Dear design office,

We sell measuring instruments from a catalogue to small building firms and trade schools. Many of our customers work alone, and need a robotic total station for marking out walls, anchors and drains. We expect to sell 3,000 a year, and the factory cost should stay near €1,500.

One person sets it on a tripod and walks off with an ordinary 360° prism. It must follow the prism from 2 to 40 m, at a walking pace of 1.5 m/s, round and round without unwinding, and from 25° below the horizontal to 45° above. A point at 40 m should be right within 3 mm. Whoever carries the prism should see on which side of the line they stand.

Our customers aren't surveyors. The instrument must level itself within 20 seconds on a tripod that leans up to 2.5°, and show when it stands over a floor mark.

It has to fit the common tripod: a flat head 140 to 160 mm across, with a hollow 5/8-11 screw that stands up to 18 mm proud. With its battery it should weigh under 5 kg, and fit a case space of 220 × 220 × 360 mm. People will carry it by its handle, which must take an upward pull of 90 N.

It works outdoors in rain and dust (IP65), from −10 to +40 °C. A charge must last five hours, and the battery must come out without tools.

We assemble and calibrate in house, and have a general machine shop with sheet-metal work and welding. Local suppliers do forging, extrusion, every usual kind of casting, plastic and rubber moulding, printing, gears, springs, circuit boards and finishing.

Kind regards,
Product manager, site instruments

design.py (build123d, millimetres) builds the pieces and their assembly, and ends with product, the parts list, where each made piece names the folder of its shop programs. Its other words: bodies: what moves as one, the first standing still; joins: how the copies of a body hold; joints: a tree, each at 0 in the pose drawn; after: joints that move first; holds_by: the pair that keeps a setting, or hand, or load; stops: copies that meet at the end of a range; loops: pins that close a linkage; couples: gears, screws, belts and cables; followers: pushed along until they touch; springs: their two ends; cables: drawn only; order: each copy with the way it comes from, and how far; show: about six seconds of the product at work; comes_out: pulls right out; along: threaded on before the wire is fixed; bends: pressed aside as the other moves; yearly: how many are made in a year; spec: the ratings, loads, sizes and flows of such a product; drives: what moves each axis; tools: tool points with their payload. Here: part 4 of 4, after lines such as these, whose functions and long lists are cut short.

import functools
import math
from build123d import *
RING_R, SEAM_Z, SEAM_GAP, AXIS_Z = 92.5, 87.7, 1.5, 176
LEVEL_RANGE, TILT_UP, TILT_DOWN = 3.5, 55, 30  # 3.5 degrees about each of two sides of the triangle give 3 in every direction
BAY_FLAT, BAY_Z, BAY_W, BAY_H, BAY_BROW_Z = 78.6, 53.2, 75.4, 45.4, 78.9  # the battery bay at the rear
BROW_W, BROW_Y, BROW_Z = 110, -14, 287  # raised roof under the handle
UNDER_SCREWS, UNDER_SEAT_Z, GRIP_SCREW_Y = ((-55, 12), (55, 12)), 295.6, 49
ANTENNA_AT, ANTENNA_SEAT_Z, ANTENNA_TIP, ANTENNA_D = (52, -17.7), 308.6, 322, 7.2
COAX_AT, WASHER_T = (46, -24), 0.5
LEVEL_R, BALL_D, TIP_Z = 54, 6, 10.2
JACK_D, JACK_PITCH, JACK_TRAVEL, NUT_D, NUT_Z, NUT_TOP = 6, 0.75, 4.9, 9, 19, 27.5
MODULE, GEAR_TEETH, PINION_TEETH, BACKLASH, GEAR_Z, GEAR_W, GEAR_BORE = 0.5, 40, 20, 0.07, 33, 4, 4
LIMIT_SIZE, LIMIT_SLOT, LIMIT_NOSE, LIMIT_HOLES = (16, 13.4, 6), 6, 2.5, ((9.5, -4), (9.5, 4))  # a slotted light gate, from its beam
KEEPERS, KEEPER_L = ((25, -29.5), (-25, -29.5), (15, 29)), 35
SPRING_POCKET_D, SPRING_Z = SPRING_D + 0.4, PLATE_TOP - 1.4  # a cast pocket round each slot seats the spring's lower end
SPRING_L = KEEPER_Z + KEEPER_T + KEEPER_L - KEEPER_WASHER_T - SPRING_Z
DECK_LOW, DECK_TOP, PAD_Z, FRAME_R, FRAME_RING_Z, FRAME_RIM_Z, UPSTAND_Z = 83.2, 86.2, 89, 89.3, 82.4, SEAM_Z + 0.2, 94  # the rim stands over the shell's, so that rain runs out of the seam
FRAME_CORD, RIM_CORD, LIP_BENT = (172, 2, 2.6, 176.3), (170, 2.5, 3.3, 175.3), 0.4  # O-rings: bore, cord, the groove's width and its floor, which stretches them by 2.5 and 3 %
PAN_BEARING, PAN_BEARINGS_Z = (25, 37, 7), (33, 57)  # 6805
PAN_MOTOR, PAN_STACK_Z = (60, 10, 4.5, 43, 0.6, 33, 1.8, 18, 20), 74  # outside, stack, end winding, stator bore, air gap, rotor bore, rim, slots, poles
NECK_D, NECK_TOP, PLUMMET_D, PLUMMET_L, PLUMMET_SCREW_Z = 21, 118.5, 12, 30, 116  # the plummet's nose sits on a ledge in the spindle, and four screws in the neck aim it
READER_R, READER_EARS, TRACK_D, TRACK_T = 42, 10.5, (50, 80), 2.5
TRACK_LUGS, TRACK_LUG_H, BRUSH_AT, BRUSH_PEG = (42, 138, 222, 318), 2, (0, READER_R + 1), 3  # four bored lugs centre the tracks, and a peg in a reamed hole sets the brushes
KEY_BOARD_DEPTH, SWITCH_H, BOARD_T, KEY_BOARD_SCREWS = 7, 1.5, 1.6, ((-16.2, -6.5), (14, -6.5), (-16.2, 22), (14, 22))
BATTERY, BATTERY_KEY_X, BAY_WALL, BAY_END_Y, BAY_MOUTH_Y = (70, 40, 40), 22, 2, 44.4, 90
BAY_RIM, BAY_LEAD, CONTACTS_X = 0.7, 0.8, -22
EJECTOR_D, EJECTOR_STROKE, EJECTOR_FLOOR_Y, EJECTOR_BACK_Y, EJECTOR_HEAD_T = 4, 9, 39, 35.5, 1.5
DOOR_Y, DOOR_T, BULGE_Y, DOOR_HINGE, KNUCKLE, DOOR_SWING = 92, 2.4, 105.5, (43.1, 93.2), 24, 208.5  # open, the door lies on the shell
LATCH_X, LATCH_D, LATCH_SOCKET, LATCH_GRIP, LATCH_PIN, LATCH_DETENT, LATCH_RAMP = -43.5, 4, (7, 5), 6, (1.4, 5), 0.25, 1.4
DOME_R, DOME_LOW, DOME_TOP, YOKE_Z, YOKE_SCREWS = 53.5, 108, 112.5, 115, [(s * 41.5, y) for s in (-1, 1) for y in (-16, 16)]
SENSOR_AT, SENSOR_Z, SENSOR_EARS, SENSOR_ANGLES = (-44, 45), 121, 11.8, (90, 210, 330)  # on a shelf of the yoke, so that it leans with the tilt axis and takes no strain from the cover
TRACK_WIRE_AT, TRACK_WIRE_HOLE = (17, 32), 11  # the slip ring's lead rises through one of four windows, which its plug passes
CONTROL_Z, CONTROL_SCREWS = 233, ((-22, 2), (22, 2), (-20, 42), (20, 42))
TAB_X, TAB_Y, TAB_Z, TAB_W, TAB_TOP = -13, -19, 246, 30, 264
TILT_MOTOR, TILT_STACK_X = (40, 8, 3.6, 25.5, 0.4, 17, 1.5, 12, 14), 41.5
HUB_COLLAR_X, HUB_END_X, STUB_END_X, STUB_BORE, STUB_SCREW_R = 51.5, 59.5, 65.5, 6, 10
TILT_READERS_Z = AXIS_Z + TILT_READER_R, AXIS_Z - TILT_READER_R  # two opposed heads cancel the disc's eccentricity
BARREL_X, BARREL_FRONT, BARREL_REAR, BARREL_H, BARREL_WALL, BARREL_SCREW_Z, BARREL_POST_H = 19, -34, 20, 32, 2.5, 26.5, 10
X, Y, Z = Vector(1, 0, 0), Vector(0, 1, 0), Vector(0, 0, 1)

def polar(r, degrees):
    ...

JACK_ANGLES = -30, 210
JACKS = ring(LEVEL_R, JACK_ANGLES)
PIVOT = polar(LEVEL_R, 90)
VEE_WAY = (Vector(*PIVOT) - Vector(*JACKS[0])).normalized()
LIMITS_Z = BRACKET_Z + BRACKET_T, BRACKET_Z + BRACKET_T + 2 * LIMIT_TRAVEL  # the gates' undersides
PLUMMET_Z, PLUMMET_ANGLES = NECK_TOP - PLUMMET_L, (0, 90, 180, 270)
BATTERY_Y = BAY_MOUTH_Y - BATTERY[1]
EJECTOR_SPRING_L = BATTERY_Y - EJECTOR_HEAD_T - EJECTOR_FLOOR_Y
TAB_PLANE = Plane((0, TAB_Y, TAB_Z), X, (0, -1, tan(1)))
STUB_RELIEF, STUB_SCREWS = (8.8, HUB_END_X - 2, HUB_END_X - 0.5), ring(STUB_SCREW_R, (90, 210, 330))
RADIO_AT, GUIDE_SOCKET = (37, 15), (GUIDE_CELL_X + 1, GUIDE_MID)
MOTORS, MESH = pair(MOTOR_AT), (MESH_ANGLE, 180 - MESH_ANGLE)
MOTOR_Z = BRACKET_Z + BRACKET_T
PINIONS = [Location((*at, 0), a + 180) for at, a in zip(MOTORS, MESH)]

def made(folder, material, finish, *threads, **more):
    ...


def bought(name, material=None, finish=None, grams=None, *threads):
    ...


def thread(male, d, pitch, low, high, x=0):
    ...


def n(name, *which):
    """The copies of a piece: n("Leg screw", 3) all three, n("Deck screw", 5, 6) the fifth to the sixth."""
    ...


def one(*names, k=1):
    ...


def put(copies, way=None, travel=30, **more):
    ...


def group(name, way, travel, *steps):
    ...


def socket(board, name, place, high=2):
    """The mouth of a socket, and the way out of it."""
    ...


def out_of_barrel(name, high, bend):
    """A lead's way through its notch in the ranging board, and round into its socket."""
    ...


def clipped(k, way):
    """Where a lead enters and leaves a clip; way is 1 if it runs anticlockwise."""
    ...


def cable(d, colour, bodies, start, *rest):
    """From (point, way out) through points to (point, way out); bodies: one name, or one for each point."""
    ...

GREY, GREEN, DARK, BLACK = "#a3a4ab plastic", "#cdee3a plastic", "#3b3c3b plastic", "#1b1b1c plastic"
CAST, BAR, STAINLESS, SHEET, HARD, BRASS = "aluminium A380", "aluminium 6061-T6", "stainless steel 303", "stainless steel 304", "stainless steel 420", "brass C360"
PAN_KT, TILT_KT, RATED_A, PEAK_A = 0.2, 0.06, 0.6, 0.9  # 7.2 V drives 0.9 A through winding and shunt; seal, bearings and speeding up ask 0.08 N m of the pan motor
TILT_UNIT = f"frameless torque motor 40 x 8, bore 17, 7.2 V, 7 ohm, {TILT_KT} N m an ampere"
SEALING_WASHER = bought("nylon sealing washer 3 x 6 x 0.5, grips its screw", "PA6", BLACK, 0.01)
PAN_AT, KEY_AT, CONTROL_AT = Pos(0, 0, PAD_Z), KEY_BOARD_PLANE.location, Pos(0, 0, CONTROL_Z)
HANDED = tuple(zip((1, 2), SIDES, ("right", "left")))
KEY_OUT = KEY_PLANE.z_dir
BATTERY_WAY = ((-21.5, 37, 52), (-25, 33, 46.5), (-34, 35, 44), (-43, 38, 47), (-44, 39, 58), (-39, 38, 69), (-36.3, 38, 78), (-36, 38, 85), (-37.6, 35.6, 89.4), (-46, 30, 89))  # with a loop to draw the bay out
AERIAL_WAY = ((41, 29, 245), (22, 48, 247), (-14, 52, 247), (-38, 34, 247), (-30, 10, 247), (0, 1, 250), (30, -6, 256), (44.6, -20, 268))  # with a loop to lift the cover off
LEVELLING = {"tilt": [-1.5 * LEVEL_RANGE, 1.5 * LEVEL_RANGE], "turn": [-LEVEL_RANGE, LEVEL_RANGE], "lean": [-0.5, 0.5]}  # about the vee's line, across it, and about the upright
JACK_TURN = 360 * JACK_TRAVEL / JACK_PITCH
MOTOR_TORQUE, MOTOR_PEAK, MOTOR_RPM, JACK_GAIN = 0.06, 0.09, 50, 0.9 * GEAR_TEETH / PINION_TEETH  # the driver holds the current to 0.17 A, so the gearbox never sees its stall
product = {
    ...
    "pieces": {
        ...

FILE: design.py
        "Pan board screw": bought("ISO7045 M3x6"),
        "Lead clip": bought("nylon P-clip 3 mm, 10 wide, M4, black", "PA6", BLACK, 0.5),
        "Clip screw": bought("ISO7380 M4x8"),
        "Key board": made("key_board", "FR4", "green"),
        "Key board screw": bought("ISO7045 M3x6"),
        "Frame seal": bought("ORING {}x{}".format(*FRAME_CORD)),
        "Lip seal": made("lip_seal", "rubber NBR", "black rubber"),
        "Base shell": made("base_shell", "PC-ABS", GREY),
        "Shell washer": SEALING_WASHER,
        "Shell screw": bought("ISO7045 M3x8", "stainless steel", "stainless steel"),
        "Keypad": made("keypad", "rubber CR", "#33342f plastic"),
        "Light pipe": bought("light pipe 2.6 x 5.5, smoked", "PC", "#4a4b50 plastic", 0.05),
        "Battery bay": made("battery_bay", "PC-ABS", GREY),
        "Bay seal": made("bay_seal", "foam", "black rubber"),
        "Battery contacts": bought("battery contact block, 3 leaf contacts (plus, thermistor, minus), keyed socket, 4 A", "PBT with gilt bronze", BLACK, 3),
        "Ejector": made("ejector", BRASS, "brass"),
        "Ejector spring": made("ejector_spring", SHEET, "stainless steel"),
        "Ejector clip": bought("DIN6799 3.2"),
        "Bay insert": bought("INSERT M3x4"),
        "Bay screw": bought("ISO7380 M3x6", "stainless steel", "stainless steel"),
        "Battery": bought("lithium-ion battery pack 7.2 V 7 Ah, 70 x 40 x 40, keyed, with protection circuit and thermistor", "lithium-ion cells in PC", BLACK, 220),
        "Battery door": made("battery_door", "PC-ABS", GREY),
        "Door gasket": made("door_gasket", "foam", "black rubber"),
        "Door pin": bought("knurled hinge pin 2 x 10, stainless", "stainless steel", "stainless steel", 0.25),
        "Latch socket": bought("press-in receptacle 7 x 5 for a quarter-turn stud, knurled, with ramp and detent, stainless", "stainless steel", "stainless steel", 0.8),
        "Door latch": bought("quarter-turn wing stud 4 mm, grip 6, stainless", "stainless steel", "stainless steel", 3.2),
        "Latch clip": bought("DIN6799 3.2", "stainless steel", "stainless steel"),
        "Pedestal": made("pedestal", CAST, "#26282b paint"),
        "Rim seal": bought("ORING {}x{}".format(*RIM_CORD)),
        "Spindle screw": bought("ISO4762 M3x8"),
        "Tilt sensor": bought("two-axis liquid tilt sensor, 3.3 V 0.1 W", "aluminium and glass", "#26282b paint", 24),
        "Sensor screw": bought("ISO4762 M3x8"),
        "Cover post": made("cover_post", BAR, "aluminium"),
        "Post screw": bought("ISO7380 M4x14"),
        "Yoke": made("yoke", CAST, "aluminium"),
        "Yoke dowel": bought("ISO2338 3x10"),
        "Yoke screw": bought("ISO4762 M4x10"),
        "Stop pad": bought("push-in rubber bumper 6 x 5, for a 2.5 mm hole", "rubber NBR", "black rubber", 0.2),
        "Motor housing": made("motor_housing", BAR, "aluminium"),
        "Bearing carrier": made("bearing_carrier", BAR, "aluminium"),
        "Carrier screw": bought("ISO4762 M3x8"),
        "Tilt bearing inner": bought("BEARING 6901"),
        "Tilt bearing outer": bought("BEARING 6901"),
        "Tilt stator": bought(TILT_UNIT, "laminated silicon steel", "steel", 29.5),
        "Tilt windings": bought(TILT_UNIT, "copper, potted", "copper", 30),
        "Tilt rotor": bought(TILT_UNIT, "steel ring with neodymium magnets", "nickel", 22.4),
        "Stub shaft": made("stub_shaft", STAINLESS, "stainless steel", thread(True, 10, 0.75, STUB_RELIEF[2], STUB_END_X)),
        "Cable liner": bought("slit flanged nylon sleeve 5.9 x 4.4 x 50", "PA6", "white plastic", 0.7),
        "Stub screw": bought("ISO4762 M2.5x6"),
        "Tilt hub": made("tilt_hub", BAR, "aluminium"),
        "Hub screw": bought("ISO4026 M3x4"),
        "Stub nut": bought("bearing lock nut KM0, M10 x 0.75, ISO 2982", "steel", "steel", 4.5, thread(False, 10, 0.75, 0, 4)),
        "Tilt disc": bought("absolute glass code disc 64 on a steel hub, bore 17", "glass and steel", "chrome", 23),
        "Tilt read head": bought("optical encoder read head, absolute, tall, 3.3 V 0.1 W", "aluminium", BLACK, 11),
        "Reader screw": bought("ISO4762 M3x8"),
        "Barrel": made("barrel", CAST, "#151515 paint"),
        "Stop pin": bought("ISO2338 3x10"),
        "Lens tube": made("lens_tube", BAR, "black anodised aluminium"),
        "Objective": bought("achromatic doublet 20 mm, f 40 mm, coated", "glass", "clear", 6.5),
        "Optics block": bought("coaxial ranging and tracking module: class 1 laser with monitor diode, splitters, 80 V avalanche photodiodes for echo and reference path, 100 ohm iris in the echo path, 640 x 480 image sensor with 8-bit port, 3.3 V 0.5 W", "aluminium and glass", "#26282b paint", 24),
        "Ranging board": made("ranging_board", "FR4", "green"),
        "Barrel post": bought("male-female hexagon standoff M3 x 10 + 6, 5.5 across flats, brass", "brass", "brass", 2.2, thread(True, 3, 0.5, -0.75, -6), thread(False, 3, 0.5, BARREL_POST_H, BARREL_POST_H - 5)),
        "Barrel cover": made("barrel_cover", SHEET, "stainless steel"),
        "Barrel screw": bought("ISO7045 M3x6"),
        "Control board": made("control_board", "FR4", "green"),
        "Control board screw": bought("ISO7045 M3x8"),
        "Guide housing": made("guide_housing", "PC-ABS", "#8d8a86 plastic"),
        "Guide film": bought("lenticular film disc 12 x 0.3, spreads light 45 degrees up and down", "PET", "clear", 0.05),
        "Guide lens": bought("singlet lens 12 mm, plano-convex, f 18 mm, glass", "glass", "clear", 0.8),
        "Guide board": made("guide_board", "FR4", "green"),
        "Guide board screw": bought("TAPPING 2.2x6.5"),
        "Guide washer": bought("DIN137 M3"),
        "Guide screw": bought("ISO4762 M3x8"),
        "Head cover": made("head_cover", "PC-ABS", GREY),
        "Shelf washer": SEALING_WASHER,
        "Shelf screw": bought("ISO7045 M3x8", "stainless steel", "stainless steel"),
        "Cover washer": bought("nylon sealing washer 4 x 8 x 0.5, grips its screw", "PA6", BLACK, 0.02),
        "Cover screw": bought("ISO7380 M4x10", "stainless steel", "stainless steel"),
        "Vent": bought("push-in pressure vent 6 mm with PTFE membrane, IP67", "PA6", BLACK, 0.4),
        "Antenna gland": bought("slit rubber cable seal for a 4 mm hole and a 1.2 mm lead", "rubber EPDM", "black rubber", 0.1),
        "Window tape": made("window_tape", "foam", "black rubber"),
        "Main window": bought("window 28 x 160 x 2, glass with a blue-violet infrared pass coat", "glass", "#230a8c plastic", 22),
        "Guide window": bought("window 20 x 44 x 1.1, coated glass", "glass", "clear", 2.4),
        "Panel insert": bought("INSERT M3x4"),
        "Handle": made("handle", "PC", DARK),
        "Grip shell": made("grip_shell", "PC", DARK),
        "Grip screw": bought("TAPPING 2.9x9.5", "stainless steel", "stainless steel"),
        "Handle washer": SEALING_WASHER,
        "Handle screw": bought("TAPPING 2.9x9.5"),
        "Antenna": bought("stub antenna 2.4 GHz, M5 stud, with lead", "TPU over brass", BLACK, 3, thread(True, 5, 0.8, 0, -7)),
        "Antenna nut": bought("ISO4035 M5"),
        "Front panel": made("front_panel", "PC-ABS", GREEN),
        "Window surround": made("window_surround", "PC-ABS", "#454647 plastic"),
        "Panel screw": bought("ISO7380 M3x6", "stainless steel", "stainless steel"),
    },
    "bodies": {
        "foot": one("Foot", "Tripod insert", "Plummet window", "Tip seat", "Tip pad", "Pivot seat", "Keeper plate", "Boot") + n("Keeper dowel", 2) + [c for p in ("Keeper spring", "Keeper washer", "Keeper screw") for c in n(p, 3)],
        "base": one("Levelling base", "Pivot stud", "Base frame", "Outer spacer", "Bearing retainer", "Pan stator", "Pan windings", "Slip ring brushes", "Pan board", "Key board", "Frame seal", "Lip seal",
                    "Base shell", "Keypad", "Battery bay", "Bay seal", "Battery contacts", "Ejector spring", "Latch socket") + ["Tip ball-3"]
        + [c for p, k in (("Levelling nut", 2), ("Grommet", 2), ("Levelling motor", 2), ("Gearbox screw", 4), ("Motor bracket", 2), ("Bracket post", 4), ("Bracket screw", 4), ("Leg screw", 3),
                          ("Pinion bush", 2), ("Limit sensor", 4), ("Limit spacer", 4), ("Limit screw", 4),
                          ("Pan bearing outer", 2), ("Retainer screw", 3), ("Pan read head", 2), ("Deck screw", 6), ("Pan board screw", 4), ("Key board screw", 4), ("Shell washer", 3), ("Shell screw", 3), ("Light pipe", 4),
                          ("Bay screw", 4), ("Bay insert", 4), ("Door pin", 2), ("Lead clip", 3), ("Clip screw", 3)) for c in n(p, k)],
        **{f"{hand} screw": one("Levelling screw", "Tip ball", "Levelling gear", k=k) for k, s, hand in HANDED},
        **{f"{hand} pinion": one("Levelling pinion", "Pinion screw", "Levelling motor shaft", k=k) for k, s, hand in HANDED},
        "head": one("Pedestal", "Pan spindle", "Inner spacer", "Dust shield", "Pan rotor", "Lock nut", "Nut screw", "Plummet laser", "Pan disc", "Slip ring tracks", "Rim seal", "Tilt sensor", "Yoke", "Motor housing", "Bearing carrier", "Tilt stator",
                    "Tilt windings", "Window tape", "Control board", "Guide housing", "Guide board", "Head cover", "Vent", "Antenna gland", "Main window", "Guide window", "Handle", "Grip shell", "Antenna", "Antenna nut",
                    "Front panel", "Window surround")
        + [c for p, k in (("Pan bearing inner", 2), ("Spindle screw", 4), ("Sensor screw", 3), ("Cover post", 2), ("Post screw", 2), ("Yoke screw", 4), ("Stop pad", 2), ("Carrier screw", 8), ("Tilt bearing outer", 2),
                          ("Plummet screw", 4), ("Yoke dowel", 2), ("Tilt read head", 2), ("Reader screw", 4), ("Control board screw", 4), ("Guide film", 2), ("Guide lens", 2), ("Guide board screw", 2), ("Guide screw", 2), ("Shelf screw", 2), ("Cover screw", 2),
                          ("Guide washer", 2), ("Shelf washer", 2), ("Cover washer", 2), ("Handle washer", 4), ("Panel insert", 4),
                          ("Grip screw", 3), ("Handle screw", 4), ("Panel screw", 4)) for c in n(p, k)],
        "barrel": one("Barrel", "Cable liner", "Tilt rotor", "Tilt disc", "Stop pin", "Lens tube", "Objective", "Optics block", "Ranging board", "Barrel cover") + n("Stub screw", 6)
        + [c for p in ("Tilt bearing inner", "Stub shaft", "Tilt hub", "Hub screw", "Stub nut", "Barrel post", "Barrel screw") for c in n(p, 2)],
        "door": one("Battery door", "Door gasket"),
        "latch": one("Door latch", "Latch clip"),
        "ejector": one("Ejector", "Ejector clip"),
        "battery": one("Battery"),
    },

    # Glue is retaining compound in metal seats and sealing adhesive on glass and rubber. Nuts, set screws and screws into metal go in with thread-locker.
    "joins": [
        *[[*one(a, b), "press"] for a, b in (("Tripod insert", "Foot"), ("Tip seat", "Foot"), ("Tip pad", "Foot"), ("Pivot seat", "Foot"), ("Pivot stud", "Levelling base"), ("Stop pin", "Barrel"),
                                             ("Latch socket", "Battery bay"))],
        *[[ball, cup, "press"] for ball, cup in zip(n("Tip ball", 3), n("Levelling screw", 2) + one("Pivot stud"))],
        *[[f"{a}-{k}", f"{b}-1", "press"] for a, b, count in (("Bracket post", "Levelling base", 4), ("Levelling nut", "Levelling base", 2), ("Pinion bush", "Levelling base", 2), ("Door pin", "Battery bay", 2), ("Panel insert", "Head cover", 4),
                                                                ("Bay insert", "Base shell", 4), ("Stop pad", "Yoke", 2), ("Yoke dowel", "Pedestal", 2), ("Keeper dowel", "Foot", 2)) for k in range(1, count + 1)],
        *[[*one("Levelling gear", "Levelling screw", k=k), "press"] for k in (1, 2)],
        *[[*one(a, b), "glue"] for a, b in (("Boot", "Foot"), ("Plummet window", "Tripod insert"), ("Pan stator", "Base frame"), ("Pan rotor", "Pan spindle"), ("Pan disc", "Pan spindle"),
                                            ("Dust shield", "Pan spindle"), ("Lip seal", "Base frame"), ("Keypad", "Base shell"), ("Battery contacts", "Battery bay"), ("Door gasket", "Battery door"),
                                            ("Slip ring tracks", "Pedestal"), ("Tilt stator", "Motor housing"), ("Tilt rotor", "Tilt hub"), ("Lens tube", "Barrel"), ("Objective", "Lens tube"),
                                            ("Optics block", "Lens tube"), ("Vent", "Head cover"), ("Antenna gland", "Head cover"), ("Window tape", "Head cover"), ("Main window", "Window tape"),
                                            ("Guide window", "Head cover"), ("Window surround", "Front panel"), ("Bay seal", "Battery bay"))],
        ["Pan bearing inner-2", "Pan spindle-1", "press"],
        ["Tilt disc-1", "Tilt hub-2", "glue"],
        ["Cable liner-1", "Stub shaft-2", "glue"],
        *[[c, "Keypad-1", "glue"] for c in n("Light pipe", 4)],
        *[[c, "Guide housing-1", "glue"] for c in n("Guide film", 2) + n("Guide lens", 2)],
    ],
    "joints": [
        {"name": "level", "type": "ball", "on": "foot", "moves": "base", "at": [*PIVOT, TIP_Z], "axis": list(VEE_WAY.cross(Z)), "range": LEVELLING},
        {"name": "pan", "type": "hinge", "on": "base", "moves": "head", "at": [0, 0, PAN_BEARINGS_Z[1]], "axis": [0, 0, 1]},
        {"name": "tilt", "type": "hinge", "on": "head", "moves": "barrel", "at": [0, 0, AXIS_Z], "axis": [-1, 0, 0], "range": [-TILT_DOWN, TILT_UP]},
        *[{"name": f"{hand} screw", "type": "screw", "on": "base", "moves": f"{hand} screw", "at": [*at, NUT_Z], "axis": [0, 0, -1], "pitch": JACK_PITCH, "range": [-JACK_TURN, JACK_TURN]} for (k, s, hand), at in zip(HANDED, JACKS)],
        *[{"name": f"{hand} pinion", "type": "hinge", "on": "base", "moves": f"{hand} pinion", "at": [*at, MOTOR_Z], "axis": [0, 0, -1]} for (k, s, hand), at in zip(HANDED, MOTORS)],
        {"name": "latch", "type": "hinge", "on": "door", "moves": "latch", "at": [LATCH_X, DOOR_Y, BAY_Z], "axis": [0, 1, 0], "range": [0, 90], "holds_by": one("Door latch", "Latch socket")},
        {"name": "door", "type": "hinge", "on": "base", "moves": "door", "at": [*DOOR_HINGE, BAY_Z], "axis": [0, 0, -1], "range": [0, DOOR_SWING], "after": {"latch": 90}},
        {"name": "battery", "type": "slide", "on": "base", "moves": "battery", "at": [0, BATTERY_Y, BAY_Z], "axis": [0, 1, 0], "range": [0, 45], "comes_out": True, "after": {"latch": 90, "door": 180}},
        {"name": "ejector", "type": "slide", "on": "base", "moves": "ejector", "at": [0, EJECTOR_BACK_Y, BAY_Z], "axis": [0, 1, 0], "range": [-0.5, EJECTOR_STROKE]},
    ],
    "stops": [{"joint": "door", "at": DOOR_SWING, "between": one("Battery door", "Base shell")}, {"joint": "ejector", "at": EJECTOR_STROKE, "between": one("Ejector clip", "Battery bay")},
              *[{"joint": "latch", "at": at, "between": one("Door latch", "Latch socket")} for at in (0, 90)]],
    # The level joint has no motor of its own: the screws work it through their balls, which weight and springs hold in the vee and on the flat.
    "loops": [{"between": ["foot", "right screw"], "type": "slot", "at": [*JACKS[0], TIP_Z], "along": list(VEE_WAY), "axis": [0, 0, 1]}],
    "followers": [{"joint": "level.tilt", "between": ["Tip ball-2", "Tip pad-1"], "toward": 1}, {"joint": "ejector", "between": one("Ejector", "Battery"), "toward": 1}],
    "couples": [{"follows": f"{hand} pinion", "drive": f"{hand} screw", "ratio": -GEAR_TEETH / PINION_TEETH, "between": one("Levelling pinion", "Levelling gear", k=k)} for k, s, hand in HANDED],
    "springs": [{"copy": f"Keeper spring-{k}", "from": ["base", [*at, SPRING_Z]], "to": ["foot", [*at, SPRING_Z + SPRING_L]]} for k, at in enumerate(KEEPERS, 1)]
    + [{"copy": "Ejector spring-1", "from": ["base", [0, EJECTOR_FLOOR_Y, BAY_Z]], "to": ["ejector", [0, EJECTOR_FLOOR_Y + EJECTOR_SPRING_L, BAY_Z]]}],
    "bends": [one("Boot", "Levelling base"), one("Boot", "Base shell")],  # the boot's upper end is clamped between these two, and its folds follow them
    "drives": [
        {"joint": "pan", "by": one("Pan stator", "Pan rotor"), "rated": PAN_KT * RATED_A, "peak": PAN_KT * PEAK_A, "speed": 70},
        {"joint": "tilt", "by": one("Tilt stator", "Tilt rotor"), "rated": TILT_KT * RATED_A, "peak": TILT_KT * PEAK_A, "speed": 60},
        *[{"joint": f"{hand} screw", "by": one("Levelling motor", "Levelling motor shaft", k=k), "rated": MOTOR_TORQUE * JACK_GAIN, "peak": MOTOR_PEAK * JACK_GAIN, "speed": 6 * MOTOR_RPM * PINION_TEETH / GEAR_TEETH}
          for k, s, hand in HANDED],
    ],
    "tools": [{"on": "Objective-1", "at": [0, BARREL_FRONT, AXIS_Z], "payload_kg": 0}],
    # Rails: the battery gives 7.2 V through a 3 A fuse and the power key's high-side switch on the pan board, which cuts all drives once the levelling screws are back in the middle; each board makes its own 3.3 V.
    # Pan board: pan motor (three MOSFET half bridges, 1 A peak), two read heads, and the leads to the key board and the slip ring.
    # The battery's plug is a 3-way Pico-Lock and the pan motor's a 3-way JST ZE (2 A), so that they can't be swapped.
    # Key board: three keys, four lamps, both levelling motors (DRV8847, held to 0.17 A) with their encoders, and four limit gates (7.2 V, 15 mA each).
    # Control board, fed by the slip ring (7.2 V, 2 A, serial link): tilt motor (three MOSFET half bridges, 1 A peak), two tilt read heads, tilt sensor, plummet, guide light, barrel, radio.
    # Ranging board, fed through the left stub shaft (3.3 V, 0.4 A): the optics block's laser (held to its power by the monitor diode, 60 mA at most), its iris (33 mA)
    # No axis has a brake, and there is no fan or stop button.
    "cables": [
        *[cable(1.2, colour, "base", ((CONTACTS_X + u, BAY_END_Y - 1, BAY_Z), -Y), *[Vector(p) + X * u for p in BATTERY_WAY], *[p + (u / 2.2, 0, up) for p in clipped(2, 1)], (socket("pan", "battery", PAN_AT)[0] + X * u, Y))
          for colour, u, up in (("red", 1.4, -0.4), ("white", 0, 0.7), ("black", -1.4, -0.4))],
        cable(2.8, "orange", "base", ((0, BRUSH_AT[1] + 3.5, PAD_Z + 2), Y), (3.2, 54.4, 90.4), (11, 57.6, 89.4), *clipped(0, -1), (46.5, 36.3, 88.9), *clipped(1, -1), socket("pan", "slip ring", PAN_AT)),
        cable(2, "black", "base", ((*polar(25.5, 240), PAN_STACK_Z + 16), (-0.5, -0.8, 0.5)), (-21, -28, 91.4), socket("pan", "motor", PAN_AT)),
        *[cable(1.2, "white", "base", ((s * (READER_R + 2), -6, PAD_Z + 9), -Y), (s * 43.4, -13, 97.4), (s * 44.4, -19.5, 94.6), socket("pan", f"reader {hand}", PAN_AT)) for k, s, hand in HANDED],
        cable(1.8, "orange", "base", socket("pan", "keys", PAN_AT), (26.6, -34.2, 88.5), (26.4, -34, 80), (36, -44, 73), (49, -58, 70), (48.5, -68, 69.4), socket("key", "pan board", KEY_AT, 1.4)),
        *[cable(1.4, "grey", "base", socket("key", f"motor {hand}", KEY_AT, 1.4), (s * 49, -66, 59.5), (s * 53, -48, 70), (s * 55, -25, 75), ((s * 44.2, -15.8, MOTOR_Z + 26.5), (s * 0.94, -0.34, 0))) for k, s, hand in HANDED],
        *[cable(1.2, "white", "base", (socket("key", f"limit {hand}", KEY_AT, 1.4)[0] + Z * u, X * s), (s * 50, -65.5, 42.5 + u), (s * 62, -54, z - 2), (s * 66, -42, z + 2.4),
                ((*polar(LEVEL_R + LIMIT_SIZE[0] - LIMIT_NOSE, JACK_ANGLES[k - 1]), z + LIMIT_SIZE[2] / 2), (*polar(1, JACK_ANGLES[k - 1]), 0))) for k, s, hand in HANDED for z, u in zip(LIMITS_Z, (-0.7, 0.7))],
        cable(2.2, "orange", "head", ((*TRACK_WIRE_AT, DOME_LOW), Z), (17, 33, 116), (12, 48, 138), (4, 62, 180), (0, 69, 222), (0, 67.5, 233), socket("control", "slip ring", CONTROL_AT)),
        cable(1.2, "red", "head", ((0, 0, NECK_TOP), Z), (-2, 7, 124), (-10, 32, 124), (-16, 56, 160), (-17, 66, 222), (-17, 65.5, 233), socket("control", "plummet", CONTROL_AT)),
        cable(1.4, "white", "head", ((*SENSOR_AT, SENSOR_Z + 23), Z), (-40, 49, 170), (-24, 55, 200), (0, 58, 212), (14, 65, 222), (18, 66, 233), socket("control", "tilt sensor", CONTROL_AT)),
        cable(2, "black", "head", socket("control", "motor", CONTROL_AT), (64, 4, 230), (66, 3, 210), (63, 1, 195), ((TILT_STACK_X + 13.1, 0, AXIS_Z + 16.3), X)),
        cable(1.2, "white", "head", socket("control", "upper reader", CONTROL_AT), (-62, 9, 232), (-60.5, 4, 221), ((-HUB_COLLAR_X - 2, 0, TILT_READERS_Z[0] + 2), -X)),
        cable(1.2, "white", "head", socket("control", "lower reader", CONTROL_AT), (-55, 36, 230), (-58, 35, 185), (-61, 20, 147), (-60, 4, 136), ((-HUB_COLLAR_X - 2, 0, TILT_READERS_Z[1] - 2), -X)),
        cable(1.6, "#c98a2b", ["head"] * 6 + ["barrel"] * 8, socket("control", "barrel", CONTROL_AT), (-66, -4, 230), (-71, -12, 205), (-73.5, -6, 184), (-68, -0.5, 176.3), (-55, 0, AXIS_Z), (-24, 0, AXIS_Z), (-16.4, 0, AXIS_Z), (-12.8, 1.7, AXIS_Z + 0.3),
              (-11.8, 6.5, AXIS_Z + 2.5), (-14, 13, AXIS_Z + 8.6), *out_of_barrel("control", 1.5, 4.8)),
        cable(1.2, "#c98a2b", "barrel", ((0, BARREL_FRONT + 45, AXIS_Z - 8), Y), (-1.2, 13.7, AXIS_Z - 8), (-4.5, 14.9, AXIS_Z - 8), (-10.5, 14.9, AXIS_Z - 8), (-13.7, 16.1, AXIS_Z - 8), *out_of_barrel("ranger", 1.2, 3.6)),
        cable(0.3, "#c98a2b", "barrel", ((0, BARREL_FRONT + 45, AXIS_Z + 8), Y), (3, 14, AXIS_Z + 8.5), (11, 14.6, AXIS_Z + 10.5), *out_of_barrel("tracker", 1, 3)),
        *[cable(0.8, colour, "head", (socket("control", "guide", CONTROL_AT)[0] + X * u, -Y), (u - 38.3, -14.9, 240.4), (u - 39.5, -13.9, 246.4), (u - 41.4, -11.4, 254), ((GUIDE_SOCKET[0] + u, TAB_Y + BOARD_T + 0.3, 259), Y))
          for colour, u in (("orange", -1), ("red", 0), ("green", 1))],
        cable(1.2, "black", "head", ((RADIO_AT[0] + 6, RADIO_AT[1] + 6, CONTROL_Z + BOARD_T + 3), Z), *AERIAL_WAY, (*COAX_AT, BROW_Z - 8), (*COAX_AT, BROW_Z - 3), (*COAX_AT, BROW_Z - 0.5), (46.3, -23.7, BROW_Z + 2.5), (49, -20.8, 295), ((*ANTENNA_AT, ANTENNA_SEAT_Z - 7), -Z)),
    ],
    "order": [
        put(one("Foot")), put(one("Tripod insert", "Tip seat", "Tip pad", "Pivot seat") + n("Keeper dowel", 2), Z), put(one("Plummet window"), Z), put(one("Boot"), Z),
        *group("levelling stage", Z, 40, put(one("Levelling base")), put(n("Levelling nut", 2), -Z), put(n("Bracket post", 4) + n("Pinion bush", 2), Z),
               *group("legs", -Z, 40, put(one("Keeper plate")), put(n("Levelling screw", 2) + one("Pivot stud"), -Z, 40), put(n("Tip ball", 3), -Z)), put(n("Levelling gear", 2), Z),
               *[step for (k, s, hand), p in zip(HANDED, PINIONS) for step in group(
                   f"{hand} drive", Z, 40, put(one("Motor bracket", k=k)), put(one("Levelling motor", "Levelling motor shaft", k=k), Z), put(n("Gearbox screw", 2 * k - 1, 2 * k), -Z),
                   put(one("Levelling pinion", k=k), -Z), put(one("Pinion screw", k=k), Plane(p).y_dir))],
               put(n("Bracket screw", 4), Z), put(["Limit sensor-1", "Limit sensor-3"], Z), put(n("Limit spacer", 4), Z), put(["Limit sensor-2", "Limit sensor-4"], Z), put(n("Limit screw", 4), Z)),
        put(n("Keeper spring", 3), Z, 60), put(n("Keeper washer", 3), Z, 50), put(n("Keeper screw", 3), Z, 80),
        *group("pan unit", Z, 70, put(one("Base frame")), put(one("Pan bearing inner", "Pan bearing outer"), Z, 70), put(one("Outer spacer"), Z, 60), put(one("Inner spacer"), Z, 60),
               put(one("Pan bearing inner", "Pan bearing outer", k=2), Z, 45), put(one("Bearing retainer"), Z, 40), put(n("Retainer screw", 3), Z, 40), put(one("Pan stator", "Pan windings"), Z),
               *group("spindle", Z, 80, put(one("Pan spindle")), put(one("Dust shield"), -Z, 80), put(one("Pan disc"), -Z, 80), put(one("Pan rotor"), -Z, 70), put(one("Plummet laser"), Z, 40),
                      *[put(one("Plummet screw", k=k), (*polar(1, a), 0)) for k, a in enumerate(PLUMMET_ANGLES, 1)]),
               put(one("Lock nut"), -Z), put(one("Nut screw"), Y), *[{"put": [f"Pan read head-{k}"], "path": [[12 * s, 0, 0], [0, 0, 30]]} for k, s, hand in HANDED], put(one("Slip ring brushes"), Z), put(n("Deck screw", 6), Z),
               put(n("Grommet", 2), Z, 10), put(one("Key board"), KEY_OUT), put(n("Key board screw", 4), KEY_OUT), put(one("Frame seal"), in_place="opened")),
        put(n("Leg screw", 3), Z, 90), *group("shell", -Z, 95, put(one("Base shell")), put(n("Bay insert", 4), Y)), put(n("Shell washer", 3), -Z, 45), put(n("Shell screw", 3), -Z, 45),
        *group("keypad", KEY_OUT, 20, put(one("Keypad")), put(n("Light pipe", 4), -Y, 10)),
        *group("bay", Y, 70, put(one("Battery bay")), put(one("Bay seal"), -Y, 50), put(one("Battery contacts"), Y, 55), put(one("Latch socket"), Y),
               put(one("Ejector spring"), Y, 55), put(one("Ejector"), Y, 70), put(one("Ejector clip"), -X, 10)),
        put(n("Bay screw", 4), Y),
        put(one("Pan board"), Z), put(n("Pan board screw", 4), Z), put(n("Lead clip", 3), Z), put(n("Clip screw", 3), Z), put(one("Lip seal"), Z),
        *group("pedestal", Z, 30, put(one("Pedestal")), put(one("Slip ring tracks"), -Z), put(one("Rim seal"), in_place="opened"), put(n("Yoke dowel", 2), Z), put(n("Cover post", 2), Z), put(n("Post screw", 2), -Z)),
        put(n("Spindle screw", 4), Z),
        *group("yoke", Z, 150, put(one("Yoke")), put(n("Stop pad", 2), -X, 10)),
        put(n("Yoke screw", 4), Z, 150), put(one("Tilt sensor"), Z, 150), put(n("Sensor screw", 3), Z, 150),
        {"group": "barrel", "steps": [put(one("Barrel")), put(one("Stop pin"), X), put(one("Lens tube"), -Y), put(one("Objective"), -Y), put(one("Optics block"), Y, 50), put(one("Ranging board"), Y),
                                      put(n("Barrel post", 2), Y), put(one("Barrel cover"), Y), put(n("Barrel screw", 2), Y)]},
        {"put": ["@barrel"], "path": [[0, 0, 12], [0, -90, 0]]},
        *[step for k, s, hand in HANDED for step in (put(one("Stub shaft", k=k), X * s, 50), put(n("Stub screw", 3 * k - 2, 3 * k), X * s, 60), put(one(("Motor housing", "Bearing carrier")[k - 1]), X * s, 50),
                                                     put(n("Carrier screw", 4 * k - 3, 4 * k), X * s, 40), put(one("Tilt bearing inner", "Tilt bearing outer", k=k), X * s, 45))],
        put(one("Tilt stator", "Tilt windings"), X, 35), *group("tilt rotor", X, 35, put(one("Tilt hub")), put(one("Tilt rotor"), -X)),
        *group("tilt encoder", -X, 35, put(["Tilt hub-2"]), put(one("Tilt disc"), X)),
        put(n("Stub nut", 1), X), put(["Stub nut-2"], -X), put(one("Hub screw"), Y), put(["Hub screw-2"], -Y), put(one("Cable liner"), -X, 55),
        put(one("Tilt read head"), Z, 60), put(["Tilt read head-2"], -Y, 50), put(n("Reader screw", 4), -X),
        put(one("Control board"), Z, 45), put(n("Control board screw", 4), Z, 45),
        *group("guide light", TAB_PLANE.z_dir, 70, put(one("Guide housing")), put(n("Guide film", 2), TAB_PLANE.z_dir), put(n("Guide lens", 2), TAB_PLANE.z_dir), put(one("Guide board"), -TAB_PLANE.z_dir),
               put(n("Guide board screw", 2), -TAB_PLANE.z_dir)),
        put(n("Guide washer", 2), TAB_PLANE.z_dir, 70), put(n("Guide screw", 2), TAB_PLANE.z_dir, 70),
        *group("cover", Z, 200, put(one("Head cover")), put(n("Panel insert", 4) + one("Window tape", "Guide window"), -Y, 50), put(one("Main window"), -Y, 50), put(one("Vent"), Z), put(one("Antenna gland"), -Z, 10),
               *group("handle", Z, 30, put(one("Handle")), put(one("Antenna nut"), -Z), put(one("Antenna"), Z), put(one("Grip shell"), -Z), put(n("Grip screw", 2), Z), put(["Grip screw-3"], -Z)),
               put(n("Handle washer", 4), -Z, 210), put(n("Handle screw", 4), -Z, 210)),
        put(n("Shelf washer", 2), Z, 20), put(n("Shelf screw", 2), Z, 20), put(n("Cover washer", 2), Z, 80), put(n("Cover screw", 2), Z, 80),
        *group("front", -Y, 50, put(one("Front panel")), put(one("Window surround"), -Y)), put(n("Panel screw", 4), -Y),
        put(one("Battery"), Y, 50), *group("door", Y, 20, put(one("Battery door")), put(one("Door gasket"), -Y)), put(["Door pin-1"], Z, 15), put(["Door pin-2"], -Z, 15),
        put(one("Door latch"), Y, turn={"at": [LATCH_X, DOOR_Y, BAY_Z], "axis": [0, 1, 0], "angle": 90}), put(one("Latch clip"), -X, 10),
    ],
    "show": [
        {"move": {"right screw": 1600, "left screw": -950}, "seconds": 0.7},
        {"move": {"right screw": -950, "left screw": 1600}, "seconds": 0.8},
        {"move": {"right screw": 0, "left screw": 0}, "seconds": 0.6},
        {"light": True, "seconds": 0.3},
        {"move": {"pan": 200, "tilt": TILT_UP}, "seconds": 1.5},
        {"move": {"pan": 400, "tilt": -TILT_DOWN}, "seconds": 1.5},
        {"move": {"pan": 345, "tilt": 8}, "seconds": 0.7},
        {"move": {"pan": 360, "tilt": 0}, "seconds": 0.5},
    ],
    "spec": {"size": [185, 198, 322], "grams": 4250, "volts": 7.2, "watts": 8, "ip": 65, "run_hours": 5, "mates": [["Tripod insert-1", "5/8-11"]],
             "loads": [{"on": "Handle-1", "newtons": 90, "way": [0, 0, 1], "at": [0, GRIP_SCREW_Y, 312]}]},
}
